We're starting up a tube hydroforming line with one press, and we need a robot gripper to tend it. The press shouldn't wait for a second trip: the robot arrives with a bent blank, takes out the formed part, lays the blank in the die and leaves. Both parts are U-shaped and weigh 9 kg. The blank is 80 x 3 mm tube, its ends about 710 mm apart on centres and splayed 7 degrees. The formed part's ends are round, 80 mm across and 676 mm apart; its crossbar is flat-sided, 80 mm deep and 56 mm high with 12 mm corners. We move at up to 2 g, gravity included, and everything gets wet with emulsion.

The open press leaves room for a tool up to 920 mm wide and 350 mm thick with both parts on it, reaching no more than 1,300 mm from the robot's flange. The die's centre block needs a free space 470 mm wide and 350 mm deep in the middle of the tool's far end. The robot has an ISO 9409-1-125-6-M10 flange, and we can give the tool 75 kg and 600 Nm static at the wrist. The cell supplies air at 6 bar and EtherCAT P with two 24 V rails of 3 A. Every grip should open or close within 0.6 s, and the cell must know what is held. If someone hits the stop, or the air fails, nothing may drop.

We want two this year, one running and one spare, with a swap in under five minutes. Aim for €30,000 each, built. A local special-machine shop will make them: good fabricators, but their mill only travels about 500 mm, and there's no money for moulds or dies.

**Design reasoning**

**What the job sets**

At 2 g a 9 kg part pulls with 2 × 9 × 10 = 180 N. I take 5.6 kg of it at the crossbar and 1.7 kg at each end, so 110 N and 34 N. The grips must hold that in any direction, because the robot rolls the tool over in front of the press.

**1. Two faces, back to back**

Two grippers side by side would need about twice the width, far over 920 mm. One gripper means two trips. So the blank goes on face A, the formed part on face B, and the robot rolls half a turn between them. It must back out of the press for that and go in again: on edge the fork stands 820 mm high, and the press leaves 350 mm.

The frame is a fork 820 mm wide. Its legs stand 532 mm apart, and the open middle jaw stops 403 mm above the leg tips, which clears the die's centre block.

Thickness is the tight limit. The frame is 70 mm deep, the blank's ends stand 102 mm in front of face A, and the jaws on face B stand out 143 mm: 315 mm in all. The leg cylinders sit on decks sunk 33 mm behind face A. On the face itself they would bring the total to 348 mm and leave only 2 mm in the press.

**2. A frame the shop can make**

A frame milled from aluminium plate would be lighter, but it doesn't fit a 500 mm mill. I choose two 5 mm S355 plates with 3 mm webs between them, laser cut and welded. The mass limit has room for steel, and laser-cut sheet serves the price.

I estimate 477 Nm at the wrist with both parts on and the fork level. At 2 g that is 954 Nm. Across 65 mm between the plates' middles it gives at most 14.7 kN, or 16 MPa in each of these plates, 180 × 5 mm at the neck.

Only the short neck goes on the mill, where its flange is faced and bored. The locating holes for the grips are then made in the whole frame with one jig set from that flange. Shims of 1 mm under the rests, leg units and slides take up what welding leaves, and are changed at try-out.

**3. Air cylinders, four valves**

Servo axes would give positions nobody needs and cost more. Six catalogue cylinders with 50 mm stroke drive the grips. The two leg units share a valve, and so do the two tip slides, so four valves do.

**4. Clamping the blank's crossbar**

The crossbar lies in two acetal rests 230 mm apart, with U seats of 40.5 mm radius. The frame has 60 mm of free depth between its plates, so a cylinder of 40 mm bore lies there and swings an arm out through a window by two links.

- The piston pushes with π/4 × 40² × 0.6 = 754 N.
- At the grip the 47 mm links rise 18.2 mm, so they carry 754 × 47 / 18.2 = 1,950 N.
- On a lever of 25.5 mm that makes 50 Nm. At 95 mm from the pivot it presses on the tube with 520 N.
- With friction I expect 375 N, still to be tested. Of this, 280 N bears into the rests, against 110 N at 2 g.

A toggle that locks over centre would need no air to hold, but its force would change with every tube's diameter. This one grips 13 mm before the stroke ends, so the air sets the force.

**5. Holding the blank's ends from inside**

Jaws round the outside would get between tube and die. Instead, a 32 mm cylinder on each leg draws a steel nose into the bore. The 3 mm wall then lies in a 3.3 mm gap between nose and saddle. The finger stays 29 mm short of the tube's outer side. The nose's taper catches an end that is up to 5 mm off.

**6. Holding the formed part from outside**

The die controls the outside of this part, not its bore. At each tip two pins pass 0.5 mm over the end and shut it in an acetal saddle.

In the middle a jaw lifts the crossbar against a fixed stop. It meets it after 46 of 50 mm, so the piston never bottoms first. The cylinder pulls (32² − 12²) × π/4 × 0.6 = 415 N. I expect 340 N at the jaw after friction, against 180 N for the whole part. A lip 24 mm high keeps the bar from leaving sideways.

The crossbar's axis lies 68 mm from the slide's, which makes 28 Nm. Two 12 mm guide rods share it, at 89 MPa in their tapped ends, and run in bushes 80 mm apart. A plain cylinder rod would have to take that alone.

**7. When the stop is hit**

Valves that spring back to one side would drive the jaws. These spring to a centre that vents the hoses, and a pilot-operated double check valve on every cylinder traps its air. The clamp and slides carry theirs bolted on. The leg units have theirs in line inside the legs.

**8. Lines, signals and the swap**

Bolting the tool straight to the robot would make a swap slow, so a tool changer rated for 150 kg passes the air and the bus. Two sealed modules take 16 inputs: twelve piston switches, two sensors for the blank, one for the formed part and one pressure switch. They drive eight valve coils. Hoses and leads run mostly between the plates, tied to welded lugs.

**Making**

- Frame: laser-cut S355, webs rolled, then welded, drilled in the jig and painted.
- Rests, jaw and tip saddles: milled acetal, kind to the tube and unharmed by emulsion.
- Face B's jaw arms, leg blocks and manifolds: milled 6061, anodised.
- Noses, links, leg saddles and jaw plates: milled 42CrMo4, nickel plated.
- Posts and sleeve: turned stainless steel.
- Bought: cylinders, valves, sensors, modules, changer and fittings.

**Assembly and service**

1. Weld the frame, straighten it, drill and ream it in the jig, and paint it.
2. Lower the clamp cylinder through the flange's 80 mm bore; its bracket passes with 0.6 mm to spare.
3. Fit the toggle through the window, then the support posts and the rests.
4. Fit the blank's sensors, then leg units and guided slides on their shims.
5. Add tip saddles, support plate, changer, modules and valves, then pull in the lines.
6. Set the shims to a real tube and test for leaks.

The crotch slide's switches are reached with the support plate off, the clamp's with the right module drawn out.

**Check against the brief**

- Width 920 mm: met, 820 mm.
- Thickness 350 mm: met, 315 mm with both parts.
- Reach 1,300 mm: met, 1,172 mm to the open tip heads.
- Free space 470 × 350 mm: met, 518 × 403 mm inside the rounded corners.
- No second trip: missed in part. The robot fetches nothing in between, but the press waits while it turns the tool outside. Does your cycle leave time for that?
- Mass 75 kg: 62 kg estimated without the parts; to be weighed.
- Wrist 600 Nm: 477 Nm estimated; to be confirmed with the mass. The changer's moment rating must still be checked against the 954 Nm at 2 g.
- Holding at 2 g: the forces suffice on paper; friction is to be tested.
- Grip time 0.6 s: 0.4 s for the slides and leg units and 0.5 s for the clamp at their set speeds; to be tested.
- Knowing what is held: three part sensors and the piston switches provide for it; to be tested.
- Flange and supply: met. The changer takes the 125-6-M10 flange, and four 2 W coils on at once draw 4 × 2 / 24 = 0.33 A of their rail's 3 A. Modules and sensors take 0.4 A of the other's 3 A.
- Nothing drops: provided for in part; to be tested with both parts on, and over a long stop, as seals leak. The last hoses to the leg cylinders are unguarded: if one tears off, the finger's own weight can draw the nose out and free that end. This stays open until they are guarded or the check valves sit on the cylinders. The changer must also stay locked without air; its data sheet has to show that.
- Trapped air: an open hazard. Someone must set the parts down and bleed the cylinders by hand before working on the tool. Will you write that into your lock-out procedure? I need your answer before release.
- Swap in five minutes: to be tested.
- Emulsion: coatings, stainless steel and sealed modules serve it; life to be tested.
- €30,000: not costed. The welded frame, catalogue cylinders and shared valves serve it, and no made piece needs a mould or die of its own. Quotes must settle the sum before building starts.

The model that follows shows only the tool, so the robot's way out and back isn't in it yet. I won't release the tool for building until the questions about the cycle and the lock-out are answered and the leg cylinders' hoses are made safe.

design.py (build123d, millimetres) builds the pieces and their assembly, and ends with product, the parts list, where each made piece names the folder of its shop programs. Its other words: bodies: what moves as one, the first standing still; joins: how the copies of a body hold; joints: a tree, each at 0 in the pose drawn; loops: pins that close a linkage; cables: drawn only; order: each copy with the way it comes from, and how far; show: about six seconds of the product at work; stands: false if it is held, hung or bolted down; mounted: what a wall, door or bench holds; part_of: the larger machine; carries: the load of its use; yearly: how many are made in a year; spec: the ratings, loads, sizes and flows of such a product; drives: what moves each axis; tools: tool points with their payload. Part 1 of 4:

FILE: design.py
"""Double-sided pneumatic fork gripper for a tube hydroforming press.

x runs across the fork, z from the tips up to the robot's flange, y from face A (bent blank) to face B (formed part).
"""
from functools import cache
from math import asin, atan2, cos, degrees, hypot, radians, sin, sqrt, tan
from typing import NamedTuple

from build123d import *


# ---------------------------------------------------------------- sizes: welded frame
PLATE, WEB, PAD, TAB = 5, 3, 8, 4  # sheet thicknesses
DEPTH = 70  # face A to face B
MID, ROOM = DEPTH / 2, DEPTH - 2 * PLATE
INSIDE_B = DEPTH - PLATE
LEG_IN, LEG_OUT = 266, 410
Z_TIP, Z_STEP, Z_CROTCH, Z_NECK, Z_FLANGE = 50, 295, 525, 985, 1078
CROTCH_R, CORNER_R = 110, 4
SHOULDER_Z, SHOULDER_R, SHOULDER_TURN, SHOULDER_RUN = 425, 290, 72, 12
THROAT_R, NECK_HALF, NECK_SLOPE = 26, 90, 21
INNER_SET, OUTER_SET, END_SET = 12, 14, 10  # the webs stand back from the plates' edges
OUTER_WEB_TOP = 784
DECK_Y, STEP_FOOT, STEP_TOP = 33, 286, 300  # the webs slope down from plate A to the decks
SIGHT_D, SIGHT_A_Z, SIGHT_DECK_Z = 3, (310, 407), (80, 240)  # holes over the webs, to set the plates by
B_SHOULDER = [(LEG_OUT, 510, 200), (240, 753, 110), (153, 800, 25)]  # corners with their radii
B_HANDLE = [(166, 775, 4), (232, 732, 60), (268, 673, 4), (184, 723, 25)]
ACCESS_D, LEG_ACCESS, SHOULDER_ACCESS, NECK_ACCESS = 26, (350, 370), (296, 581), (0, 915)
KEY_HOLE_D = 18
WINDOW_HALF, WINDOW_TOP, WINDOW_KNEE, WINDOW_TIP = 44, 829, 687, 639
OVAL_W, OVAL_Y = 28, 33
LEG_OVAL, CROTCH_OVAL, BEND_OVAL, SHOULDER_OVAL = (369, 72), (112, 76), (28, 52), (38, 50)  # middle and length; on arcs from and to in degrees
HATCH, COVER, COVER_Y, COVER_PITCH = (52, 20), (84, 32, 3), 40, 68
LEG_RIB_Z, SHOULDER_RIB_X, SHOULDER_RIB_LONG, RIB_RIM = 409, 150, 120, 5
SPINE_T, SPINE_Z, SPINE_HATCH, SPINE_SLOTS = 4, 725, (859, 58, 30), [(921, 34, 50), (796, 12, 40)]  # openings: z, height, width
TIE_LUG, TIE_NOTCH, TIE_BAND = (28, 53), (8, 5), (4.8, 1.2)
NECK_TIE_X, NECK_TIE_Z, NECK_LINES = (118, 63), 766, 13.5  # the outer and inner lugs' faces, and the width of the lines on them
LEG_TIE, SHOULDER_TIE_R, LEG_LINES = (294, 393), 138, 6.4  # these lugs stand behind the inner web's ovals
NECK_PLATE, NECK_WAIST, NECK_TOP_HALF = 6, 1025, 103
NECK_SIDE, NECK_SIDE_X = 6, 76
# The neck slips over plates A and B: its plates lap them, and its sides stop on their shoulders and run on down to the spines.
# Two parts at 2 g put 10.5 kN on each lap, or 8 MPa in its fillet welds.
NECK_TONGUE, TONGUE_PLAY, NECK_SIDE_Z = 10, 0.2, 945
NECK_SIDE_PLAY = 1  # inside plates A and B: their free ends spring in as the neck goes on, and the laps lie tight
GUSSET, GUSSET_X = (30, 63, 6), 62
FLANGE, FLANGE_CUT = (210, 146, 12), 25
FLANGE_PCD, FLANGE_BORE, FLANGE_DOWEL = 125, 80, 10  # ISO 9409-1-125-6-M10
SHELF_Z, SHELF_X, SHELF_NOTCH = 840, (-110, -140, -240), (-166, 38, 5)  # root, ears and end; the notch's floor, width and corners
BULKHEADS = [(-180, 15), (-213, 25), (-180, 42), (-213, 56)]
GLAND_PITCH, GLAND_HIGH, TAB_LOBE = 31, 12, 9
DECK_TAB, DECK_LEAD_Z, GROMMET_D = (326, 251), 269, 8
B_LEAD_WINDOW, B_LEAD_Z, B_LEAD_HOLE = (60, 36), 295, (44, 728)
LABEL, NAME_PLATE, TAG, FOIL = (70, 18), (66, 32), (24, 7), 0.5
LABEL_A_Z, LABEL_B_Z, NAME_PLATE_Z = 842, 747, 546

# ---------------------------------------------------------------- sizes: face A
# The blank is a bent 80 x 3 tube. From each end it runs along the leg unit to z = 250, turns 10 degrees outward, passes 11 mm over
# the middle of the cube sensor, and bends at R150 into the crossbar, which lies in the rests.
BLANK_D, BLANK_WALL, BLANK_Y, BLANK_Z, SEAT_PLAY = 80, 3, -55, 621, 0.5
SEAT_R, SADDLE_FLOOR = BLANK_D / 2 + SEAT_PLAY, 4
REST, REST_X, REST_MOUTH = (30, 74, 152), 115, 43
SHIM = 1  # under rests, leg blocks and slides; changed at try-out to bring each seat to the tube
REST_SCREW_Z, REST_DOWEL_Z = 36, 58
SENSOR_AT, SENSOR_TILT, SENSOR, SENSOR_FACE_Y = (344, 465), 10, 40, -6
SENSOR_LUG, SENSOR_SCREW, SENSOR_PLUG_Y = (32, 12), 12, 12  # the lug's centre and thickness
STOOL_W, STOOL_Z, STOOL_T = 44, (-20, 45), 4
STOOL_H = INSIDE_B - SENSOR_FACE_Y - SENSOR
LEG_AT, LEG_TILT = (352, 7, 103), 7
LEG_BARREL, LEG_BOLTS, LEG_GUIDE_Y, LEG_GUIDE_D = 50, 32.5, 20.5, 6  # ISO 21287 hole square
LEG_BLOCK, LEG_BLOCK_SCREW_X, LEG_DOWEL_X = (68, 50, 24), 26.5, 9
LEG_PAD_T, LEG_PAD_SCREWS = 4, [(-12, -5), (13, -19)]
FINGER_HEAD, FINGER_W, FINGER_T, FINGER_REACH = (44, 50), 24, 14, 80
# The tube's wall lies between a saddle on the block and a nose as round as its bore: each end is located within 0.7 mm, and is drawn in from 5 mm off.
LEG_SADDLE_HIGH, NOSE_PLAY = 9.5, 0.3
NOSE, NOSE_Y, NOSE_PITCH, NOSE_CORNER, NOSE_LEAD, NOSE_EYE = (30, 48, 24), -56, 24, 6, (9, 30), (10, 8)  # the lead-in's length and angle
LEG_CHECK, LEG_CHECK_AT, LEG_CHECK_SCREW, LEG_LANES = (36, 27.5, 24), (328, 358), 8, (42, 56)  # on plate B, and the y of its hoses
DECK_PAD, DECK_SLOT_AT, DECK_SLOT = (68, 24), (36, 119), (18, 46)

# ---------------------------------------------------------------- sizes: blank clamp, from the arm's pivot
# The links stay short of dead centre, so the air sets the force, whatever the tube's size, and the cylinder's check valve locks it.
# 754 N gives 520 N on the blank without friction and 375 N with it; 280 N of that bears into the rests, against the crossbar's 110 N at 2 g.
PIVOT_Y, PIVOT_Z, PIN, BUSH_OD = 16, 685, 10, 12
TRACK = MID - PIVOT_Y  # the slider's line
LINK, LINK_T, LINK_EYE, LINK_WAIST = 47, 5, 9, 10
LUG_Y, LUG_Z = -27, 13
ARM_TILT, OVERRUN = 26, 10  # the arm's end slopes so far when it meets the blank; with no blank it runs on, and stands so as drawn
ARM_W, ARM_HUB, ARM_LUG, ARM_Z, ARM_REACH = 15, 11, 10, (19, 35), -96
CLAMP_PAD_W, CLAMP_PAD_T, CLAMP_PAD_LEDGE, CLAMP_PAD_ANGLE = 20, 15, 10, 22
PAD_SLEEVE, PAD_COLLAR = (8.5, 8.5), (11.8, 1.5)  # takes the screw's preload
LINK_X, CHEEK_X, CHEEK_T, CHEEK_Z = 8, 15, 10, (-15, 94)
CHEEK_SCREW_Z, CHEEK_DOWEL_Z = (10, 80), 45
ROLLER_D, ROLLER_FLANGE, ROLLER_ROOT, ROLLER_BUSH, SPACER_D, PLAY = 16, (20, 1.5), 0.5, 10, 15, 0.2
TRACK_PLAY, TRACK_SPARE = 0.4, 2  # the piston ends the stroke before the rollers reach either end of their track
SLIDER_HALF, SHOE_D, SHOE_COLLAR, SHOE_LAP, SHOE_FLAT = 10, 18, 9, 16, -2  # the collar keeps the shoe's screw off the bracket with the rod in
CLAMP_CYLINDER_Z, CLAMP_BARREL, CLAMP_BOLTS = 821, 54.5, 38  # ISO 21287 hole square
BRACKET, BRACKET_BORE, BRACKET_SCREW_X = (56, 16), 28, 10
CLAMP_CHECK, CLAMP_MOUTH_Y, CLAMP_PORT_Y, CLAMP_PORT_Z, CLAMP_NEEDLE_X = (54, 22), 23.7, (-17, -3), 7, 5

# ---------------------------------------------------------------- sizes: face B
# The formed part keeps the blank's girth of 251 mm: its crossbar is flat-sided, and its ends stay round.
# The crotch jaw clamps the crossbar against the stop with 340 N, and its lip shuts it in against the support plate.
# At each tip two noses pass over the leg's end and shut it in its saddle, which locates the part across the fork. The rest posts fend the legs off the frame.
CROSSBAR = (80, 56, 12)  # depth, height and corner radius
SLIDE_BODY, GUIDE_X, GUIDE_D, GUIDE_BUSH = (80, 42), 29, 12, (14, 25)  # each rod runs in a bush at either end of the housing
SLIDE_Y, TIP_AT, CROTCH_SLIDE_Z = DEPTH + SHIM + SLIDE_BODY[1] / 2, (338, 76), 535
SLIDE_SCREW_X, SLIDE_SCREW_Z, SLIDE_DOWEL, SLIDE_FOOT = 45, (55, 90), (30, 20), (100, 7, 44)  # the foot's width, thickness and start
SLIDE_PAD = (104, 55)
CROSSHEAD, HEAD_SCREW, HEAD_DOWEL_Y = (78, 38, 12), (12, 11), 13
HEAD_DOWEL_DEEP = 7  # blind in crosshead and arm, so that no dowel can drop into the die
CHECK_BLOCK, CHECK_Y, CHECK_SCREW, CHECK_MOUTH, CHECK_PORT = (44, 36, 22), -2, (18, 12), (16, -14), (7, 2)
SLIDE_TAB_Z, HOSE_SLOT = 172, (28, 12)
ARM_WIDE, ARM_BACK, TIP_ARM, CROTCH_ARM = 40, -19, (89, 12), (82, 18)  # reach and thickness
JAW_POST, JAW_POST_Y = (14, 22), (55, 75)
JAW_PLATE, JAW_PLATE_Y, JAW_NECK = (44, 10), (45, 121), 26
NOSE_PIN, NOSE_PIN_X, NOSE_PIN_SEAT, NOSE_PIN_TIP = (12, 34), 13, 2, (2, 18)  # the points draw an end in from 5 mm off
TIP_SADDLE, TIP_SADDLE_AT = (14, 20), (33.5, 28)  # height and length; x and z of its screws
CROTCH_JAW, CROTCH_JAW_Y, CROTCH_JAW_SCREW_Y, CROTCH_JAW_CUT = (64, 28), (31, 120), (43, 71), (12, 20)  # width and floor; cut from its sides and its toe
JAW_LIP, JAW_RAMP = 24, (4, 11)
SUPPORT, SUPPORT_Z, SUPPORT_SPARES = (150, 114, 6), 619, (16, 647)
STOP, STOP_Z, STOP_SCREWS = (104, 52, 35, 6), 601, (18, 22)  # width, reach, height and thickness; the screws' pitch and height
SUPPORT_POST, SUPPORT_POST_X, SUPPORT_POST_Z = (16, 44), 63, (600, 667)
PART_SENSOR, PART_SENSOR_LONG, PART_PLUG_HOLE = (58, 576), 36, 16  # behind the crossbar; its plug stands through plate B
PART_SENSOR_SET = 0.5  # its face stands back from the support plate's, on which the crossbar lands and slides
REST_POST, TIP_POST = (20, 46), (287, 103)

# ---------------------------------------------------------------- sizes: wrist, air and electrics
CHANGER_D, CHANGER_TOOL, CHANGER_MASTER, CHANGER_BOSS, CHANGER_PORTS = 210, 38, 34, (160, 10), range(75, 112, 6)
AIR_MODULE, AIR_AZIMUTH, SIGNAL_MODULE, SIGNAL_AZIMUTH, MODULE_FLAT = (28, 44, 34), 48, (18, 84, 32), 138, 96
MASTER_MODULE_HIGH, MODULE_BORE, AIR_INLET = 28, 8, (15, 12)  # the inlet is G3/8
MANIFOLD, MANIFOLD_Z, GALLERY = (40, 56, 62), 955, (22, 26)
MANIFOLD_BEVEL = 3  # clears the fillet welds of the neck's side
OUTLET_X, OUTLET_Y, OUTLET_Z = (9, 24), (-21, -7, 7, 21), 13
VALVE_Y, VALVE_SCREW_Z, MANIFOLD_SCREW_Z = 14, (5, 37), (37, 54)
VALVE, COIL, VALVE_PLUG = (40, 27, 42), (36, 24, 34), (28, 24, 34)
DISTRIBUTOR, DISTRIBUTOR_Z, DISTRIBUTOR_PITCH = (60, 20, 26), 1003, 24
IO, IO_Z, IO_PITCH, IO_SCREW, PLUG_LONG, PLUG_THREAD, BUS_D = (26, 44, 96), 852, 24, 43, 30, 6, 6.5
PORT_RING, CLAMP_RING, SQUEEZE = (6, 1.5), (4, 1), 0.23  # the O-rings under valves and check valves
G18, G18_PITCH = 9.73, 0.907  # ISO 228 G1/8
ELBOW_AXIS, ELBOW_REACH, FITTING_HIGH, BULKHEAD_HIGH = 14, 21, 14, 38
GROOVE, GROOVE_X, GROOVE_Y, SWITCH_LONG, SWITCH_PLUG = (5, 4.5), 9, 11, 25, 8
STROKE, ROD, PISTON, CAP, CAP_SET, CAP_LAND, CAP_STEP = 50, 12, 18, 10, 3, 7, 0.3


class Air(NamedTuple):
    """A double-acting cylinder. Its front face lies on z = 0 and its rod points down."""
    bore: float
    long: float
    rod_end: float  # as drawn
    out: bool  # drawn with the rod out

    @property
    def piston(self):
        return self.long - CAP_SET - CAP - PISTON - STROKE * self.out

    @property
    def front_cap(self):
        return self.long - 2 * CAP_SET - CAP - PISTON - STROKE

    @property
    def ports(self):
        return CAP_SET + CAP_LAND + 2, self.long - CAP_SET - CAP_LAND - 1


LEG_AIR, SLIDE_AIR, CLAMP_AIR = Air(32, 110, -26, False), Air(32, 105, -52, True), Air(40, 95, -57, True)  # the clamp's rod end is ISO 21287

# ---------------------------------------------------------------- ways, places and holes
UP, DOWN, FRONT, BACK, RIGHT, LEFT = (0, 0, 1), (0, 0, -1), (0, -1, 0), (0, 1, 0), (1, 0, 0), (-1, 0, 0)
SIDES = (1, -1)
ON, UNDER = (Align.CENTER, Align.CENTER, Align.MIN), (Align.CENTER, Align.CENTER, Align.MAX)
PITCH = {3: 0.5, 4: 0.7, 5: 0.8, 6: 1, 8: 1.25, 10: 1.5, 12: 1.75, G18: G18_PITCH}
CLEARANCE = {3: 3.4, 4: 4.5, 5: 5.5, 6: 6.6, 8: 9, 10: 11}
COUNTERBORE = {4: 8, 5: 10, 6: 11, 8: 15, 10: 18}
TIGHT, SNUG, SLIP = -0.03, -0.02, 0.02  # reamed holes: for pivot pins, for dowels that stay, for dowels that locate
SLOT_TRAVEL = 1
CAP_HEAD = {3: (5.5, 2.5), 4: (7, 3), 5: (8.5, 4), 6: (10, 5), 8: (13, 6), 10: (16, 8)}  # head and key


def at(point, way=UP, across=None):
    """A place whose z axis points along way."""
    return Location(Plane(point, across or (BACK if abs(way[0]) == 1 else RIGHT), way))


def flat(y, x=0, z=0):
    """The place of a plate that lies parallel to the faces, with its back at y."""
    return at((x, y, z), FRONT)


def spot(place, *point):
    return tuple((place * Pos(*point)).position)


def turned_by(place, way):
    return tuple(Vector(spot(place, *way)) - place.position)


def on_face(place, x, z):
    return spot(place, x, 0, z)[::2]


def both(*points):
    """The points and their mirror images about x = 0."""
    return [(s * p[0], *p[1:]) for p in points for s in SIDES]


def square(x, y):
    return both((x, y), (x, -y))


def lifted(points, z):
    return [(x, y, z) for x, y in points]


class Holes(NamedTuple):
    """Like holes in one face. kind: drill, ream, slot, tap, counterbore, countersink or seat. way: out of that face."""
    kind: str
    size: float
    way: tuple
    points: list
    depth: float
    through: bool = False
    sink: float = 0  # a counterbore's depth, a lead-in chamfer, or the depth of a deeper tap drill
    fine: float = 0  # a pitch that isn't coarse
    fit: float = 0  # reamed so much over size
    along: tuple = None  # a slot's length lies this way

    @property
    def pitch(self):
        return self.fine or PITCH[self.size]

    @property
    def core(self):
        return round(self.size - self.pitch + 0.01, 1)

    @property
    def core_depth(self):
        return self.depth if self.through else self.sink or self.depth + 3.5 * self.pitch


def slots(h):
    """The second dowel of a pair goes into a slot, which takes up the error in their pitch."""
    with BuildSketch(mode=Mode.PRIVATE) as s:
        SlotCenterToCenter(SLOT_TRAVEL, h.size + h.fit)
    return [at(p, h.way, h.along) * s.sketch for p in h.points]


def cut_holes(*patterns):
    for h in patterns:
        d = CLEARANCE[h.size] if h.kind in ("counterbore", "countersink") else h.size + h.fit
        if h.kind == "slot":
            for slot in slots(h):
                extrude(slot, -h.depth, mode=Mode.SUBTRACT)
            continue
        with Locations(*[at(p, h.way) for p in h.points]):
            Cylinder(d / 2, h.depth, align=UNDER, mode=Mode.SUBTRACT)
            if h.kind == "tap" and not h.through:
                Cylinder(h.core / 2, h.core_depth, align=UNDER, mode=Mode.SUBTRACT)
            elif h.kind == "counterbore":
                Cylinder(COUNTERBORE[h.size] / 2, h.sink, align=UNDER, mode=Mode.SUBTRACT)
            elif h.kind == "countersink":  # ISO 10642
                Cone(d / 2, 1.12 * h.size, 1.12 * h.size - d / 2, align=UNDER, mode=Mode.SUBTRACT)
            elif h.kind == "ream" and h.sink:
                Cone(d / 2, d / 2 + h.sink, h.sink, align=UNDER, mode=Mode.SUBTRACT)


def female(*patterns):
    return [{"male": False, "d": h.size, "pitch": h.pitch, "from": list(p), "to": list(Vector(p) - Vector(h.way) * h.depth)}
            for h in patterns if h.kind == "tap" for p in h.points]


def male(d, long, pitch=None):
    return [{"male": True, "d": d, "pitch": pitch or PITCH[d], "from": [0, 0, 0], "to": [0, 0, -long]}]


def belt(*wheels):
    """The outline drawn tight round circles (x, y, r), anticlockwise; r is 0 at a corner and negative in a hollow."""
    runs = []
    for (x0, y0, r0), (x1, y1, r1) in zip(wheels, wheels[1:] + wheels[:1]):
        a = atan2(y1 - y0, x1 - x0) - asin((r1 - r0) / hypot(x1 - x0, y1 - y0))
        runs.append(((x0 + r0 * sin(a), y0 - r0 * cos(a)), (x1 + r1 * sin(a), y1 - r1 * cos(a)), (cos(a), sin(a)), r1))
    with BuildSketch() as outline:
        with BuildLine():
            for (start, end, heading, r), following in zip(runs, runs[1:] + runs[:1]):
                Line(start, end)
                if r:
                    TangentArc(end, following[0], tangent=heading)
        make_face()
    return outline.sketch


def rounded(*corners):
    """A polygon of corners (x, y, fillet radius)."""
    if sum(a[0] * b[1] - b[0] * a[1] for a, b in zip(corners, corners[1:] + corners[:1])) < 0:
        corners = corners[::-1]
    wheels = []
    for a, (x, y, r), b in zip(corners[-1:] + corners[:-1], corners, corners[1:] + corners[:1]):
        u, v = Vector(a[0] - x, a[1] - y).normalized(), Vector(b[0] - x, b[1] - y).normalized()
        centre = Vector(x, y) + (u + v).normalized() * (r / sin(radians(u.get_angle(v)) / 2))
        wheels.append((centre.X, centre.Y, r if v.cross(u).Z > 0 else -r))
    return belt(*wheels)


def mirrored(*half):
    """The right half of an outline, continued round the left."""
    return (*half, *[(-x, y, r) for x, y, r in half[::-1] if x])


def plate(outline, thickness, *patterns):
    with BuildPart() as part:
        extrude(outline, thickness, dir=UP)
        cut_holes(*patterns)
    return part.part


def cut_bevels(plane, half, size, reach):
    """Takes both edges off a face at 45 degrees; the face lies along the plane's x axis."""
    for s in SIDES:
        extrude(plane * Face(Wire.make_polygon([(s * (half - size), 0), (s * half, 0), (s * half, size)])), reach, both=True, mode=Mode.SUBTRACT)


def turned(profile, *patterns):
    """A round piece from its half section (radius, z)."""
    with BuildPart() as part:
        with BuildSketch(Plane.XZ):
            Polygon(*profile, align=None)
        revolve(axis=Axis.Z)
        cut_holes(*patterns)
    return part.part


LEGS = [Location((s * LEG_AT[0], *LEG_AT[1:]), (0, -s * LEG_TILT, 0)) for s in SIDES]
TIPS = [Pos(s * TIP_AT[0], SLIDE_Y, TIP_AT[1]) for s in SIDES]
CROTCH = Pos(0, SLIDE_Y, CROTCH_SLIDE_Z)
SLIDES = [*TIPS, CROTCH]
SENSORS = [Location((s * SENSOR_AT[0], 0, SENSOR_AT[1]), (0, -s * SENSOR_TILT, 0)) for s in SIDES]
RESTS = [Pos(s * REST_X, -SHIM, BLANK_Z) for s in SIDES]
PIVOT, CLAMP = Pos(0, PIVOT_Y, PIVOT_Z), Pos(0, MID, CLAMP_CYLINDER_Z)
WRIST = Pos(0, MID, Z_FLANGE + FLANGE[2])
NECK_OUT = NECK_SIDE_X + NECK_SIDE  # the outer faces of the neck's sides and of the spines
MANIFOLDS = [Location((s * NECK_OUT, MID, MANIFOLD_Z), (0, 0, 90 - 90 * s)) for s in SIDES]
VALVES = [m * Pos(MANIFOLD[0], s * VALVE_Y, 1) for m in MANIFOLDS for s in SIDES]
IOS = [Location((s * NECK_OUT, MID, IO_Z), (0, 0, 90 - 90 * s)) for s in SIDES]

# ================================================================ welded frame; the weld beads are left off
SHOULDER = (LEG_OUT - SHOULDER_R, SHOULDER_Z)  # the centre of the shoulder's arc
THROAT = tuple(Vector(SHOULDER) + Vector(SHOULDER_R + THROAT_R, SHOULDER_RUN).rotate(Axis.Z, SHOULDER_TURN))[:2]
CROTCH_CENTRE = (LEG_IN - CROTCH_R, Z_CROTCH - CROTCH_R)
WEB_IN, WEB_OUT, WEB_START = LEG_IN + INNER_SET, LEG_OUT - OUTER_SET, Z_TIP + END_SET
WEB_LOW = INSIDE_B - DECK_Y - PLATE  # the webs' height under the decks
WEB_STEP = [(WEB_START, WEB_LOW), (STEP_FOOT, WEB_LOW), (STEP_FOOT, WEB_LOW + PLATE), (STEP_TOP, ROOM)]  # z and height of their front edge
STEP_SLOPE = degrees(atan2(STEP_TOP - STEP_FOOT, DECK_Y - PLATE))
WEB_MIDDLES = (WEB_IN + WEB / 2, WEB_OUT - WEB / 2)
CROTCH_WEB_Z = Z_CROTCH + INNER_SET


def neck_edge(z, inset=0):
    """x of the neck's sloping side at z."""
    return THROAT[0] - (THROAT_R + inset) / cos(radians(NECK_SLOPE)) - (z - THROAT[1]) * tan(radians(NECK_SLOPE))


NECK_KNEE = THROAT[1] + (neck_edge(THROAT[1]) - NECK_HALF) / tan(radians(NECK_SLOPE))
PLATE_TOP = [(NECK_HALF, NECK_KNEE, 0), (NECK_HALF, NECK_WAIST, 0), *[(NECK_SIDE_X - TONGUE_PLAY, NECK_WAIST + z, 0) for z in (0, NECK_TONGUE)]]
SUPPORT_POSTS = both(*[(SUPPORT_POST_X, z) for z in SUPPORT_POST_Z])
REST_POSTS = both(LEG_ACCESS, TIP_POST)
REST_SCREWS = both(*[(REST_X, BLANK_Z + s * REST_SCREW_Z) for s in SIDES])
REST_DOWELS = both(*[(REST_X, BLANK_Z + s * REST_DOWEL_Z) for s in SIDES])
CHEEK_SCREWS = both(*[(CHEEK_X + CHEEK_T / 2, PIVOT_Z + z) for z in CHEEK_SCREW_Z])
CHEEK_DOWELS = both((CHEEK_X + CHEEK_T / 2, PIVOT_Z + CHEEK_DOWEL_Z))
BRACKET_SCREWS = both((BRACKET_SCREW_X, CLAMP_CYLINDER_Z - BRACKET[1] / 2))
SLIDE_SCREWS = both(*[(SLIDE_SCREW_X, z) for z in SLIDE_SCREW_Z])
SLIDE_DOWELS = [on_face(u, *p) for u in SLIDES for p in both(SLIDE_DOWEL)]
CHECK_TOP = SLIDE_AIR.long + CHECK_BLOCK[2]
CROTCH_LEADS = both(B_LEAD_HOLE)
LEG_CHECK_SCREWS = [(s * LEG_CHECK_AT[0], LEG_CHECK_AT[1] + k * LEG_CHECK_SCREW) for s in SIDES for k in SIDES]


def plate_a_outline():
    with BuildSketch() as s:
        add(belt(*mirrored((CROTCH_CENTRE[0], CROTCH_CENTRE[1], -CROTCH_R), (LEG_IN + CORNER_R, Z_STEP + CORNER_R, CORNER_R),
                           (LEG_OUT - CORNER_R, Z_STEP + CORNER_R, CORNER_R), (*SHOULDER, SHOULDER_R), (*THROAT, -THROAT_R), *PLATE_TOP)))
        add(rounded(*mirrored((0, WINDOW_TIP, 6), (WINDOW_HALF, WINDOW_KNEE, 6), (WINDOW_HALF, WINDOW_TOP, 3))), mode=Mode.SUBTRACT)
        half = SENSOR / 2 + 3
        with Locations(*[Location(on_face(u, 0, 0), side * SENSOR_TILT) for side, u in zip(SIDES, SENSORS)]):
            add(belt((2 - half, 2 - half, 2), (half - 2, 2 - half, 2), (0, SENSOR_LUG[0], half)), mode=Mode.SUBTRACT)
        with Locations(*both(LEG_ACCESS, SHOULDER_ACCESS), NECK_ACCESS):
            Circle(ACCESS_D / 2, mode=Mode.SUBTRACT)
        with Locations(*SUPPORT_POSTS):
            Circle(KEY_HOLE_D / 2, mode=Mode.SUBTRACT)
    return s.sketch


PLATE_A_HOLES = [Holes("ream", 6, UP, lifted(REST_DOWELS, PLATE), PLATE, True, fit=SNUG),
                 Holes("drill", CLEARANCE[8], UP, lifted(REST_SCREWS, PLATE), PLATE, True),
                 Holes("drill", SIGHT_D, UP, both(*[(x, z, PLATE) for x in WEB_MIDDLES for z in SIGHT_A_Z]), PLATE, True)]


def make_plate_a():
    return plate(plate_a_outline(), PLATE, *PLATE_A_HOLES)


def plate_b_outline():
    with BuildSketch() as s:
        add(rounded(*mirrored((LEG_IN, Z_CROTCH, CROTCH_R), (LEG_IN, Z_TIP, CORNER_R), (LEG_OUT, Z_TIP, CORNER_R), *B_SHOULDER, *PLATE_TOP)))
        for side in SIDES:
            add(rounded(*[(side * x, z, r) for x, z, r in B_HANDLE]), mode=Mode.SUBTRACT)
        with Locations(*both(SHOULDER_ACCESS), NECK_ACCESS):
            Circle(ACCESS_D / 2, mode=Mode.SUBTRACT)
        with Locations(*REST_SCREWS):
            Circle(KEY_HOLE_D / 2, mode=Mode.SUBTRACT)
        with Locations(*both((TIP_AT[0], B_LEAD_Z))):
            RectangleRounded(*B_LEAD_WINDOW, 8, mode=Mode.SUBTRACT)
        with Locations(*[on_face(u, 0, CHECK_TOP + ELBOW_AXIS) for u in SLIDES]):
            SlotOverall(*HOSE_SLOT, mode=Mode.SUBTRACT)
        with Locations(*CROTCH_LEADS):
            Circle(GROMMET_D / 2, mode=Mode.SUBTRACT)
        with Locations(PART_SENSOR):
            Circle(PART_PLUG_HOLE / 2, mode=Mode.SUBTRACT)
        with Locations(*LEG_CHECK_SCREWS):
            Circle(CLEARANCE[5] / 2, mode=Mode.SUBTRACT)
    return s.sketch


PLATE_B_HOLES = [Holes("ream", 6, DOWN, lifted(SLIDE_DOWELS, 0), PLATE, True, fit=SNUG), Holes("ream", 5, DOWN, lifted(CHEEK_DOWELS, 0), PLATE, True, fit=SNUG),
                 Holes("tap", 5, DOWN, lifted(REST_POSTS, 0), PLATE, True),
                 Holes("drill", CLEARANCE[6], DOWN, lifted(SUPPORT_POSTS + BRACKET_SCREWS, 0), PLATE, True),
                 Holes("drill", CLEARANCE[5], DOWN, lifted(CHEEK_SCREWS, 0), PLATE, True),
                 Holes("drill", CLEARANCE[5], DOWN, lifted([on_face(u, *p) for u in SLIDES for p in SLIDE_SCREWS], 0), PLATE)]  # these end on the pads


def make_plate_b():
    return plate(plate_b_outline(), PLATE, *PLATE_B_HOLES)


# The webs stand on plate B: their z is the height over it.
def cut_oval(middle, way, long):
    with Locations(at((*middle, INSIDE_B - OVAL_Y), way)):
        Box(long - OVAL_W, OVAL_W, 4 * WEB, mode=Mode.SUBTRACT)
        with Locations(*both(((long - OVAL_W) / 2, 0))):
            Cylinder(OVAL_W / 2, 4 * WEB, mode=Mode.SUBTRACT)


def cut_bent_oval(centre, radius, first, last):
    """An oval in a rolled part of a web, between two angles about its centre."""
    hub = Pos(*centre, INSIDE_B - OVAL_Y)
    revolve(hub * Rot(0, 0, first) * Plane.XZ.location * Pos(radius, 0) * Face(Wire.make_rect(4 * WEB, OVAL_W)),
            Axis((*centre, 0), UP), last - first, mode=Mode.SUBTRACT)
    with Locations(*[hub * Rot(0, 0, a) * at((radius, 0, 0), RIGHT) for a in (first, last)]):
        Cylinder(OVAL_W / 2, 4 * WEB, mode=Mode.SUBTRACT)


def cut_deck_step():
    extrude(Plane.YZ * Face(Wire.make_polygon([*WEB_STEP, (WEB_START, ROOM)])), LEG_OUT, both=True, mode=Mode.SUBTRACT)


INNER_WEB_R, OUTER_WEB_R, THROAT_WEB_R = CROTCH_R + INNER_SET, SHOULDER_R - OUTER_SET - WEB, THROAT_R + OUTER_SET  # inside radii
INNER_WEB_HOLES = [Holes("tap", 3, FRONT, both((COVER_PITCH / 2, CROTCH_WEB_Z, INSIDE_B - COVER_Y)), WEB, True)]


def make_inner_web():
    cx, cz = CROTCH_CENTRE
    with BuildPart() as web:
        extrude(belt(*mirrored((cx, cz, -INNER_WEB_R), (WEB_IN, WEB_START, 0), (WEB_IN + WEB, WEB_START, 0), (cx, cz, INNER_WEB_R + WEB))), ROOM, dir=UP)
        cut_deck_step()
        for s in SIDES:
            cut_oval((s * WEB_IN, LEG_OVAL[0]), RIGHT, LEG_OVAL[1])
            cut_oval((s * CROTCH_OVAL[0], CROTCH_WEB_Z), FRONT, CROTCH_OVAL[1])
            cut_bent_oval((s * cx, cz), INNER_WEB_R, *sorted(90 - s * (90 - a) for a in BEND_OVAL))
        with BuildSketch(Plane((0, CROTCH_WEB_Z, INSIDE_B - COVER_Y), RIGHT, BACK)):
            RectangleRounded(*HATCH, 4)
        extrude(amount=WEB, mode=Mode.SUBTRACT)
        cut_holes(*INNER_WEB_HOLES)
    return web.part


@cache
def make_right_web():
    end = Vector(neck_edge(OUTER_WEB_TOP, OUTER_SET), OUTER_WEB_TOP)
    back = end - Vector(WEB, 0).rotate(Axis.Z, NECK_SLOPE)
    with BuildPart() as web:
        extrude(belt((WEB_OUT, WEB_START, 0), (*SHOULDER, OUTER_WEB_R + WEB), (*THROAT, -THROAT_WEB_R), (end.X, end.Y, 0),
                     (back.X, back.Y, 0), (*THROAT, THROAT_WEB_R + WEB), (*SHOULDER, -OUTER_WEB_R), (WEB_OUT - WEB, WEB_START, 0)), ROOM, dir=UP)
        cut_deck_step()
        cut_oval((WEB_OUT, LEG_OVAL[0]), RIGHT, LEG_OVAL[1])
        cut_bent_oval(SHOULDER, OUTER_WEB_R, *SHOULDER_OVAL)
    return web.part


def make_left_web():
    with BuildPart() as web:
        add(mirror(make_right_web(), Plane.YZ, mode=Mode.PRIVATE))
    return web.part


LEG_BLOCK_SCREWS, LEG_DOWELS = both((LEG_BLOCK_SCREW_X, -LEG_BLOCK[2] / 2)), both((LEG_DOWEL_X, -LEG_BLOCK[2] / 2))
DECK_LEADS = [(DECK_TAB[0] + s * GLAND_PITCH / 2, DECK_LEAD_Z) for s in SIDES]


def deck_outline():
    """Drawn for the right leg; turned over, it serves the left. The hoses may pass on either side of the cylinder."""
    with BuildSketch() as s:
        add(rounded((LEG_IN, Z_TIP, CORNER_R), (LEG_OUT, Z_TIP, CORNER_R), (LEG_OUT, STEP_FOOT, 1), (LEG_IN, STEP_FOOT, 1)))
        with Locations(*[Location(on_face(LEGS[0], *p), LEG_TILT) for p in both(DECK_SLOT_AT)]):
            RectangleRounded(*DECK_SLOT, 5, mode=Mode.SUBTRACT)
        with Locations(*DECK_LEADS):
            Circle(GROMMET_D / 2, mode=Mode.SUBTRACT)
    return s.sketch


DECK_HOLES = [Holes("ream", 5, UP, lifted([on_face(LEGS[0], *p) for p in LEG_DOWELS], PLATE), PLATE, True, fit=SNUG),
              Holes("drill", CLEARANCE[6], UP, lifted([on_face(LEGS[0], *p) for p in LEG_BLOCK_SCREWS], PLATE), PLATE),  # these end on the pad
              Holes("drill", SIGHT_D, UP, [(x, z, PLATE) for x in WEB_MIDDLES for z in SIGHT_DECK_Z], PLATE, True)]


def make_deck():
    return plate(deck_outline(), PLATE, *DECK_HOLES)


def oblong(long, wide, corner=0, rim=0):
    """A rectangle about its middle; with a rim, only a frame is left of it."""
    with BuildSketch() as s:
        RectangleRounded(long, wide, corner) if corner else Rectangle(long, wide)
        if rim:
            RectangleRounded(long - 2 * rim, wide - 2 * rim, 6, mode=Mode.SUBTRACT)
    return s.sketch


LEG_MID, LEG_ROOM = (WEB_IN + WEB_OUT) / 2, WEB_OUT - WEB_IN


STEP_WIDE = 29.5


def step_closure_outline():
    return oblong(LEG_ROOM, STEP_WIDE)


def make_step_closure():
    return plate(step_closure_outline(), WEB)


def tip_closure_outline():
    return oblong(LEG_ROOM, WEB_LOW)


def make_tip_closure():
    return plate(tip_closure_outline(), WEB)


def leg_rib_outline():
    return oblong(LEG_ROOM - 2 * WEB, ROOM, rim=RIB_RIM)


def make_leg_rib():
    return plate(leg_rib_outline(), WEB)


def shoulder_rib_outline():
    return oblong(ROOM, SHOULDER_RIB_LONG, rim=RIB_RIM)


def make_shoulder_rib():
    return plate(shoulder_rib_outline(), WEB)


SPINE_HOLES = [Holes("tap", 4, UP, [(0, IO_Z - SPINE_Z + s * IO_SCREW, SPINE_T) for s in SIDES], SPINE_T, True)]


def spine_outline():
    """Hoses pass the upper slot and leads the lower. With the right module drawn out, the clamp's switches are set through the hatch."""
    with BuildSketch() as s:
        Rectangle(ROOM, NECK_SIDE_Z - SPINE_Z, align=(Align.CENTER, Align.MIN))
        for z, high, wide in (SPINE_HATCH, *SPINE_SLOTS):
            with Locations((0, z - SPINE_Z)):
                RectangleRounded(wide, high, 3, mode=Mode.SUBTRACT)
    return s.sketch


def make_spine():
    return plate(spine_outline(), SPINE_T, *SPINE_HOLES)


def tie_lug_outline():
    """It stands on plate B; the tie goes through the notch in its foot."""
    (long, high), (notch, deep) = TIE_LUG, TIE_NOTCH
    return rounded(*mirrored((notch / 2, deep, 1), (notch / 2, 0, 0), (long / 2, 0, 0), (long / 2, high, 4)))


def make_tie_lug():
    return plate(tie_lug_outline(), WEB)


SLIDE_PAD_Z = sum(SLIDE_SCREW_Z) / 2
SLIDE_PAD_HOLES = [Holes("tap", 5, DOWN, [(x, z - SLIDE_PAD_Z, 0) for x, z in SLIDE_SCREWS], PAD, True)]
DECK_PAD_HOLES = [Holes("tap", 6, UP, both((LEG_BLOCK_SCREW_X, 0, PAD)), PAD, True)]


def slide_pad_outline():
    return oblong(*SLIDE_PAD, CORNER_R)


def make_slide_pad():
    return plate(slide_pad_outline(), PAD, *SLIDE_PAD_HOLES)


def deck_pad_outline():
    with BuildSketch() as s:
        RectangleRounded(*DECK_PAD, CORNER_R)
        with Locations(*both((LEG_DOWEL_X, 0))):  # the reamer runs out here
            Circle(PAD / 2, mode=Mode.SUBTRACT)
    return s.sketch


def make_deck_pad():
    return plate(deck_pad_outline(), PAD, *DECK_PAD_HOLES)


STOOL_HOLES = [Holes("tap", 4, FRONT, both((SENSOR_SCREW, 0, SENSOR_LUG[0])), STOOL_T, True)]


def make_sensor_stool():
    half, t = STOOL_W / 2, STOOL_T
    with BuildPart() as stool:
        with BuildSketch(Plane.XY.offset(STOOL_Z[0])):
            add(rounded(*mirrored((half, 0, 2 * t), (half, STOOL_H, 0), (half - t, STOOL_H, 0), (half - t, t, t))))
        extrude(amount=STOOL_Z[1] - STOOL_Z[0])
        cut_holes(*STOOL_HOLES)
    return stool.part


TAB_HOLES = [Holes("tap", 8, UP, both((GLAND_PITCH / 2, GLAND_HIGH, TAB)), TAB, True, fine=1)]


def gland_tab_outline():
    x = GLAND_PITCH / 2
    return belt(*mirrored((x + TAB_LOBE + 6, 0, 0), (x, GLAND_HIGH, TAB_LOBE), (0, GLAND_HIGH + 5, -4)))


def make_gland_tab():
    return plate(gland_tab_outline(), TAB, *TAB_HOLES)


NECK_HIGH = Z_FLANGE - Z_NECK
NECK_PLATE_HOLES = [Holes("tap", 4, UP, both((DISTRIBUTOR_PITCH / 2, DISTRIBUTOR_Z - Z_NECK, NECK_PLATE)), NECK_PLATE, True)]


def neck_plate_outline():
    return rounded(*mirrored((NECK_HALF, 0, 0), (NECK_HALF, NECK_WAIST - Z_NECK, 100), (NECK_TOP_HALF, NECK_HIGH, 0)))


def make_front_neck_plate():
    return plate(neck_plate_outline(), NECK_PLATE)


def make_back_neck_plate():
    return plate(neck_plate_outline(), NECK_PLATE, *NECK_PLATE_HOLES)


NECK_SIDE_HOLES = [Holes("tap", 5, UP, [(0, MANIFOLD_Z + z - Z_NECK, NECK_SIDE) for z in MANIFOLD_SCREW_Z], NECK_SIDE, True)]


def neck_side_outline():
    foot, shoulder, half = NECK_SIDE_Z - Z_NECK, NECK_WAIST - Z_NECK, ROOM / 2 - NECK_SIDE_PLAY
    return rounded(*mirrored((half, foot, 0), (half, shoulder, 0), (DEPTH / 2, shoulder, 0), (DEPTH / 2, NECK_HIGH, 0)))


def make_neck_side():
    return plate(neck_side_outline(), NECK_SIDE, *NECK_SIDE_HOLES)


def gusset_outline():
    out, high, _ = GUSSET
    return rounded((0, 0, 0), (0, -high, 0), (4, -high, 0), (out, -4, 0), (out, 0, 0))


def make_gusset():
    return plate(gusset_outline(), GUSSET[2])


FLANGE_CIRCLE = [(FLANGE_PCD / 2 * cos(radians(a)), FLANGE_PCD / 2 * sin(radians(a))) for a in range(0, 360, 60)]
FLANGE_SCREWS = [p for p in FLANGE_CIRCLE if abs(p[1]) > 1]  # two places of the circle lie inside the neck
FLANGE_HOLES = [Holes("ream", FLANGE_DOWEL, UP, [(0, -FLANGE_PCD / 2, FLANGE[2])], FLANGE[2], True, 0.5, fit=TIGHT),
                Holes("drill", CLEARANCE[10], UP, lifted(FLANGE_SCREWS, FLANGE[2]), FLANGE[2], True)]
FLANGE_SEAT = Holes("ream", FLANGE_BORE, UP, [(0, 0, FLANGE[2])], FLANGE[2], True, 1)


def flange_outline():
    x, y = FLANGE[0] / 2, FLANGE[1] / 2
    return rounded(*mirrored((x - FLANGE_CUT, -y, 6), (x, FLANGE_CUT - y, 6), (x, y - FLANGE_CUT, 6), (x - FLANGE_CUT, y, 6)))


def make_flange():
    return plate(flange_outline(), FLANGE[2], FLANGE_SEAT, *FLANGE_HOLES)


SHELF_HOLES = [Holes("tap", 12, UP, lifted(BULKHEADS, PLATE), PLATE, True, fine=1)]


def shelf_outline():
    """Its two prongs are welded inside the plates; the module's plugs and cables stand between them."""
    (root, ear, end), (floor, wide, corner) = SHELF_X, SHELF_NOTCH
    half = [(floor, MID - wide / 2, corner), (root, MID - wide / 2, 0), (root, PLATE, 0), (ear, PLATE, 0), (ear, 0, 0), (end, 0, 10)]
    return rounded(*half, *[(x, DEPTH - y, r) for x, y, r in half[::-1]])


def make_shelf():
    return plate(shelf_outline(), PLATE, *SHELF_HOLES)


COVER_HOLES = [Holes("drill", CLEARANCE[3], UP, both((COVER_PITCH / 2, 0, COVER[2])), COVER[2], True)]


def cover_outline():
    return oblong(*COVER[:2], 3)


def make_crotch_cover():
    return plate(cover_outline(), COVER[2], *COVER_HOLES)


def label_outline(size):
    return oblong(*size, 1)


def make_label_plate():
    return plate(label_outline(LABEL), FOIL)


def make_name_plate():
    return plate(label_outline(NAME_PLATE), FOIL)


def make_sensor_tag():
    return plate(label_outline(TAG), FOIL)


# ================================================================ rests and leg units
REST_HOLES = [Holes("tap", 8, BACK, [(0, 0, s * REST_SCREW_Z) for s in SIDES], 21),
              Holes("ream", 6, BACK, [(0, 0, -REST_DOWEL_Z)], 13, sink=0.5, fit=SLIP),
              Holes("slot", 6, BACK, [(0, 0, REST_DOWEL_Z)], 12, fit=SLIP, along=UP)]


def rest_outline():
    _, high, long = REST
    return belt((0, -long / 2, 0), (0, long / 2, 0), (-high, long / 2, 0), (-high, REST_MOUTH, 0), (BLANK_Y + SHIM - SEAT_PLAY, 0, -SEAT_R),
                (-high, -REST_MOUTH, 0), (-high, -long / 2, 0))


def make_rest():
    with BuildPart() as rest:
        extrude(Plane.YZ * rest_outline(), REST[0] / 2, both=True)
        cut_holes(*REST_HOLES)
    return rest.part


def shim_outline(outline, *holes):
    """holes: the size of a screw or dowel, and its places."""
    with BuildSketch() as s:
        add(outline)
        for size, points in holes:
            with Locations(*points):
                Circle(CLEARANCE[size] / 2, mode=Mode.SUBTRACT)
    return s.sketch


def rest_shim_outline():
    return shim_outline(oblong(REST[0], REST[2]), *[(h.size, [(0, p[2]) for p in h.points]) for h in REST_HOLES])


def make_rest_shim():
    return plate(rest_shim_outline(), SHIM)


LEG_GUIDES = [(0, s * LEG_GUIDE_Y) for s in SIDES]
LEG_BLOCK_HOLES = [Holes("drill", ROD + 2, DOWN, [(0, 0, -LEG_BLOCK[2])], LEG_BLOCK[2], True),
                   Holes("drill", CLEARANCE[LEG_GUIDE_D], DOWN, lifted(LEG_GUIDES, -LEG_BLOCK[2]), LEG_BLOCK[2], True),
                   Holes("counterbore", 6, DOWN, lifted(square(LEG_BOLTS / 2, LEG_BOLTS / 2), -LEG_BLOCK[2]), LEG_BLOCK[2], True, 6.5),
                   Holes("drill", CLEARANCE[6], FRONT, [(x, -LEG_BLOCK[1] / 2, z) for x, z in LEG_BLOCK_SCREWS], LEG_BLOCK[1], True),
                   Holes("ream", 5, BACK, [(x, LEG_BLOCK[1] / 2, z) for x, z in LEG_DOWELS[:1]], 8.5, sink=0.4, fit=SLIP),
                   Holes("slot", 5, BACK, [(x, LEG_BLOCK[1] / 2, z) for x, z in LEG_DOWELS[1:]], 8, fit=SLIP, along=RIGHT),
                   Holes("tap", 3, RIGHT, [(LEG_BLOCK[0] / 2, y, z) for y, z in LEG_PAD_SCREWS], 7)]


def leg_block_outline():
    return oblong(*LEG_BLOCK[:2], 2)


def make_leg_block():
    with BuildPart() as block:
        extrude(leg_block_outline(), LEG_BLOCK[2], dir=DOWN)
        cut_holes(*LEG_BLOCK_HOLES)
    return block.part


def leg_shim_outline():
    return shim_outline(oblong(LEG_BLOCK[0], LEG_BLOCK[2]), (6, both((LEG_BLOCK_SCREW_X, 0))), (5, both((LEG_DOWEL_X, 0))))


def make_leg_shim():
    return plate(leg_shim_outline(), SHIM)


def saddle_outline(wide, high):
    """A seat for the tube's end; it stands on y = 0."""
    with BuildSketch() as s:
        Rectangle(wide, high, align=(Align.CENTER, Align.MIN))
        with Locations((0, SADDLE_FLOOR + SEAT_R)):
            Circle(SEAT_R, mode=Mode.SUBTRACT)
    return s.sketch


LEG_SADDLE_HOLES = [Holes("counterbore", 6, BACK, both((LEG_BLOCK_SCREW_X, LEG_SADDLE_HIGH, LEG_BLOCK[2] / 2)), LEG_SADDLE_HIGH, True, 6.5)]


def leg_saddle_outline():
    return saddle_outline(LEG_BLOCK[0], LEG_SADDLE_HIGH)


def make_leg_saddle():
    return plate(leg_saddle_outline(), LEG_BLOCK[2], *LEG_SADDLE_HOLES)


LEG_PAD_HOLES = [Holes("countersink", 3, UP, [(y, z + LEG_BLOCK[2] / 2, LEG_PAD_T) for y, z in LEG_PAD_SCREWS], LEG_PAD_T, True)]

def leg_pad_outline():
    return oblong(LEG_BLOCK[1] - 2, LEG_BLOCK[2], 1)


def make_leg_pad():
    return plate(leg_pad_outline(), LEG_PAD_T, *LEG_PAD_HOLES)


NOSE_SCREWS = [(0, s * NOSE_PITCH / 2) for s in SIDES]
FINGER_HOLES = [Holes("counterbore", 8, DOWN, [(0, 0, 0)], FINGER_T, True, 8.5), Holes("drill", CLEARANCE[4], DOWN, lifted(LEG_GUIDES, 0), FINGER_T, True),
                Holes("counterbore", 5, DOWN, [(x, y + NOSE_Y, 0) for x, y in NOSE_SCREWS], FINGER_T, True, 5.5)]


def finger_outline():
    x, y = FINGER_HEAD[0] / 2, FINGER_HEAD[1] / 2
    return rounded(*mirrored((FINGER_W / 2, -FINGER_REACH, 2), (FINGER_W / 2, -y, 9), (x, 10 - y, 6), (x, y, 10)))


def make_leg_finger():
    return plate(finger_outline(), FINGER_T, *FINGER_HOLES)


LEG_END_Y = -LEG_BLOCK[1] / 2 - SADDLE_FLOOR - BLANK_D / 2  # the axis of the blank's end
NOSE_R, NOSE_TAPER = BLANK_D / 2 - BLANK_WALL - NOSE_PLAY, NOSE_LEAD[0] * tan(radians(NOSE_LEAD[1]))
NOSE_HOLES = [Holes("tap", 5, DOWN, lifted(NOSE_SCREWS, 0), 9.5), Holes("drill", NOSE_EYE[0], RIGHT, [(NOSE[0] / 2, 0, NOSE_EYE[1])], NOSE[0], True)]


def leg_nose_outline():
    """The side toward the saddle follows the tube's bore."""
    axis = LEG_END_Y - NOSE_Y
    with BuildSketch() as s:
        with Locations((0, axis + NOSE_R - NOSE[1])):
            Rectangle(NOSE[0], BLANK_D, align=(Align.CENTER, Align.MIN))
        with Locations((0, axis)):
            Circle(NOSE_R, mode=Mode.INTERSECT)
        fillet([v for v in s.vertices() if abs(v.X) > 1], NOSE_CORNER)
    return s.sketch


def make_leg_nose():
    with BuildPart() as nose:
        extrude(leg_nose_outline(), NOSE[2])
        top = nose.faces().sort_by(Axis.Z)[-1]
        chamfer(top.edges(), NOSE_TAPER, NOSE_LEAD[0], reference=top)
        cut_holes(*NOSE_HOLES)
    return nose.part


# ================================================================ blank clamp; sketches lie in y and z, about the pivot
def swung(y, z, angle):
    """Where a point goes when it swings up about the pivot."""
    return tuple(Vector(y, z).rotate(Axis.Z, -angle))[:2]


def roller_z(opened):
    y, z = swung(LUG_Y, LUG_Z, opened)
    return z + sqrt(LINK ** 2 - (TRACK - y) ** 2)


ROLLER_Z = roller_z(0)
CLAMP_GRIP = round(roller_z(OVERRUN) - ROLLER_Z, 1)  # the stroke left when the pad meets the blank
# Arm and pad are drawn with the arm's end level.
ARM_MID, ARM_EYE, ARM_BLANK = sum(ARM_Z) / 2, swung(LUG_Y, LUG_Z, ARM_TILT + OVERRUN), swung(BLANK_Y - PIVOT_Y, BLANK_Z - PIVOT_Z, ARM_TILT)
ARM_HOLES = [Holes("ream", BUSH_OD, RIGHT, [(ARM_W / 2, 0, 0), (ARM_W / 2, *ARM_EYE)], ARM_W, True, 0.5),
             Holes("tap", 6, FRONT, [(0, ARM_REACH, ARM_MID)], 13)]


def clamp_arm_outline():
    low, high = ARM_Z
    return belt((ARM_REACH, low, 0), (ARM_REACH + CLAMP_PAD_LEDGE + 1, low - 40, -40), (-34, 2, 13), (0, 0, ARM_HUB), (*ARM_EYE, ARM_LUG), (-42, 38, -16),
                (-84, high - 25, 25), (ARM_REACH, high, 0))


def make_clamp_arm():
    with BuildPart() as arm:
        extrude(Plane.YZ * clamp_arm_outline(), ARM_W / 2, both=True)
        cut_holes(*ARM_HOLES)
    return arm.part


CLAMP_PAD_FRONT = (0, ARM_REACH - CLAMP_PAD_T, ARM_MID)
CLAMP_PAD_HOLES = [Holes("drill", PAD_SLEEVE[0] + 0.1, FRONT, [CLAMP_PAD_FRONT], CLAMP_PAD_T, True),
                   Holes("seat", PAD_COLLAR[0] + 0.2, FRONT, [CLAMP_PAD_FRONT], CLAMP_PAD_T - PAD_SLEEVE[1] + PAD_COLLAR[1])]


def cut_rebate(y, z):
    """Takes away all that lies behind y and above z."""
    with Locations((0, y, z)):
        Box(DEPTH, DEPTH, DEPTH, align=(Align.CENTER, Align.MIN, Align.MIN), mode=Mode.SUBTRACT)


def clamp_pad_outline():
    """Its sloping face touches the blank and presses it into the seats; the ledge bears on the arm."""
    a, (low, high) = radians(CLAMP_PAD_ANGLE), ARM_Z
    y, z = ARM_BLANK[0] - BLANK_D / 2 * sin(a), ARM_BLANK[1] + BLANK_D / 2 * cos(a)
    front, back, knee = ARM_REACH - CLAMP_PAD_T, ARM_REACH + CLAMP_PAD_LEDGE, low - 3.5
    return rounded((front, z + (front - y) * tan(a), 1), (y + (knee - z) / tan(a), knee, 8), (back, knee, 0), (back, high, 0), (front, high, 2))


def make_clamp_pad():
    with BuildPart() as pad:
        extrude(Plane.YZ * clamp_pad_outline(), CLAMP_PAD_W / 2, both=True)
        cut_rebate(ARM_REACH, ARM_Z[0])
        cut_holes(*CLAMP_PAD_HOLES)
    return pad.part


LINK_HOLES = [Holes("ream", PIN, UP, [(0, 0, LINK_T), (LINK, 0, LINK_T)], LINK_T, True, 0.5, fit=TIGHT)]


def link_outline():
    hollow = 20
    return belt((0, 0, LINK_EYE), (LINK / 2, -LINK_WAIST / 2 - hollow, -hollow), (LINK, 0, LINK_EYE), (LINK / 2, LINK_WAIST / 2 + hollow, -hollow))


def make_toggle_link():
    return plate(link_outline(), LINK_T, *LINK_HOLES)


FLOOR = INSIDE_B - PIVOT_Y  # plate B, from the pivot
CHEEK_HOLES = [Holes("ream", PIN, RIGHT, [(CHEEK_T / 2, 0, 0)], CHEEK_T, True, 0.5, fit=TIGHT),
               Holes("tap", 5, BACK, [(0, FLOOR, z) for z in CHEEK_SCREW_Z], 9),
               Holes("slot", 5, BACK, [(0, FLOOR, CHEEK_DOWEL_Z)], 8, fit=SLIP, along=RIGHT)]


def cheek_outline():
    return rounded((-14, CHEEK_Z[0], 8), (FLOOR, CHEEK_Z[0], 1), (FLOOR, CHEEK_Z[1], 1), (2, CHEEK_Z[1], 6), (-14, 45, 10))


def cheek_slot():
    with BuildSketch() as s:
        with Locations((TRACK, ROLLER_Z + STROKE / 2)):
            SlotCenterToCenter(STROKE + 2 * TRACK_SPARE, ROLLER_D + TRACK_PLAY, rotation=90)
    return s.sketch


def make_clamp_cheek():
    with BuildPart() as cheek:
        extrude(Plane.YZ * cheek_outline(), CHEEK_T / 2, both=True)
        extrude(Plane.YZ * cheek_slot(), CHEEK_T / 2, both=True, mode=Mode.SUBTRACT)
        cut_holes(*CHEEK_HOLES)
    return cheek.part


ROD_END = CLAMP_CYLINDER_Z + CLAMP_AIR.rod_end - PIVOT_Z
LAP_Z = ROD_END - SHOE_COLLAR - SHOE_LAP / 2
SLIDER_LAP = (TRACK + SHOE_FLAT, LAP_Z - SHOE_LAP / 2)
SLIDER_HOLES = [Holes("ream", BUSH_OD, RIGHT, [(ARM_W / 2, TRACK, ROLLER_Z)], ARM_W, True, 0.5),
                Holes("drill", CLEARANCE[6], BACK, [(0, SLIDER_LAP[0], LAP_Z)], SLIDER_HALF + SHOE_FLAT, True)]


def slider_outline():
    top = ROD_END - SHOE_COLLAR - 0.5
    return belt((TRACK, ROLLER_Z, SLIDER_HALF), (TRACK + SLIDER_HALF, top, 0), (TRACK - SLIDER_HALF, top, 0))


def make_toggle_slider():
    with BuildPart() as slider:
        extrude(Plane.YZ * slider_outline(), ARM_W / 2, both=True)
        cut_rebate(*SLIDER_LAP)
        cut_holes(*SLIDER_HOLES)
    return slider.part


SHOE_THREAD, SHOE_STUD, SHOE_NECK, SHOE_LONG = 8, 12, (6, 3), SHOE_COLLAR + SHOE_LAP
SHOE_PROFILE = [(0, -SHOE_LONG), (SHOE_D / 2 - 0.5, -SHOE_LONG), (SHOE_D / 2, 0.5 - SHOE_LONG), (SHOE_D / 2, -0.5), (SHOE_D / 2 - 0.5, 0),
                (SHOE_NECK[0] / 2, 0), (SHOE_NECK[0] / 2, SHOE_NECK[1]), (SHOE_THREAD / 2, SHOE_NECK[1]), (SHOE_THREAD / 2, SHOE_STUD - 1),
                (SHOE_THREAD / 2 - 1, SHOE_STUD), (0, SHOE_STUD)]
SHOE_HOLES = [Holes("tap", 6, FRONT, [(0, SHOE_FLAT, -SHOE_COLLAR - SHOE_LAP / 2)], SHOE_D / 2 - SHOE_FLAT, True)]


def make_rod_shoe():
    with BuildPart() as shoe:
        add(turned(SHOE_PROFILE))
        with Locations((0, SHOE_FLAT, -SHOE_COLLAR)):
            Box(SHOE_D, SHOE_D, SHOE_LAP, align=(Align.CENTER, Align.MAX, Align.MAX), mode=Mode.SUBTRACT)
        cut_holes(*SHOE_HOLES)
    return shoe.part


def sleeve(outer, bore, long, edge=0.3):
    return [(bore / 2, 0), (outer / 2 - edge, 0), (outer / 2, edge), (outer / 2, long - edge), (outer / 2 - edge, long), (bore / 2, long)]


def top_hat(flange, outer, long, bore, edge):
    return [(bore / 2, 0), (flange[0] / 2, 0), (flange[0] / 2, flange[1]), (outer / 2, flange[1]), *sleeve(outer, bore, long, edge)[3:]]


ROLLER_LONG = ROLLER_FLANGE[1] + CHEEK_T
ROLLER_PROFILE = top_hat(ROLLER_FLANGE, ROLLER_D, ROLLER_LONG, BUSH_OD, 0.5)
PAD_SLEEVE_PROFILE = top_hat(PAD_COLLAR, *PAD_SLEEVE, 6.4, 0.2)
SPACER_PROFILE = sleeve(SPACER_D, PIN + 0.2, CHEEK_X - ARM_W / 2 - PLAY)


def make_pad_sleeve():
    return turned(PAD_SLEEVE_PROFILE)


def make_toggle_roller():
    with BuildPart() as roller:
        add(turned(ROLLER_PROFILE))
        fillet(roller.edges().filter_by(GeomType.CIRCLE).filter_by(lambda e: abs(e.radius - ROLLER_D / 2) < 0.01).sort_by(Axis.Z)[0], ROLLER_ROOT)
    return roller.part


def make_pivot_spacer():
    return turned(SPACER_PROFILE)


BRACKET_HOLES = [Holes("seat", BRACKET_BORE, DOWN, [(0, 0, -BRACKET[1])], BRACKET[1], True),
                 Holes("counterbore", 6, DOWN, lifted(square(CLAMP_BOLTS / 2, CLAMP_BOLTS / 2), -BRACKET[1]), BRACKET[1], True, 6.5),
                 Holes("tap", 6, BACK, both((BRACKET_SCREW_X, ROOM / 2, -BRACKET[1] / 2)), 12.5)]


def bracket_outline():
    half = BRACKET[0] / 2
    return rounded(*mirrored((half, -half, 4), (half, ROOM / 2, 4)))


def make_cylinder_bracket():
    with BuildPart() as bracket:
        extrude(bracket_outline(), BRACKET[1], dir=DOWN)
        cut_holes(*BRACKET_HOLES)
    return bracket.part


# ================================================================ heads and posts of face B
HEAD_Z = SLIDE_AIR.rod_end - CROSSHEAD[2]  # the crosshead's underside
HEAD_SCREWS, HEAD_DOWELS = square(*HEAD_SCREW), [(0, s * HEAD_DOWEL_Y) for s in SIDES]
SUPPORT_Y, NOSE_PIN_R = DEPTH + SUPPORT_POST[1], NOSE_PIN[0] / 2 - 0.1
TIP_END_Y, CROSSBAR_Y = SLIDE_BODY[1] / 2 + SADDLE_FLOOR + BLANK_D / 2, SUPPORT_Y + SUPPORT[2] + CROSSBAR[0] / 2 - SLIDE_Y  # the part's axes, from the slides'
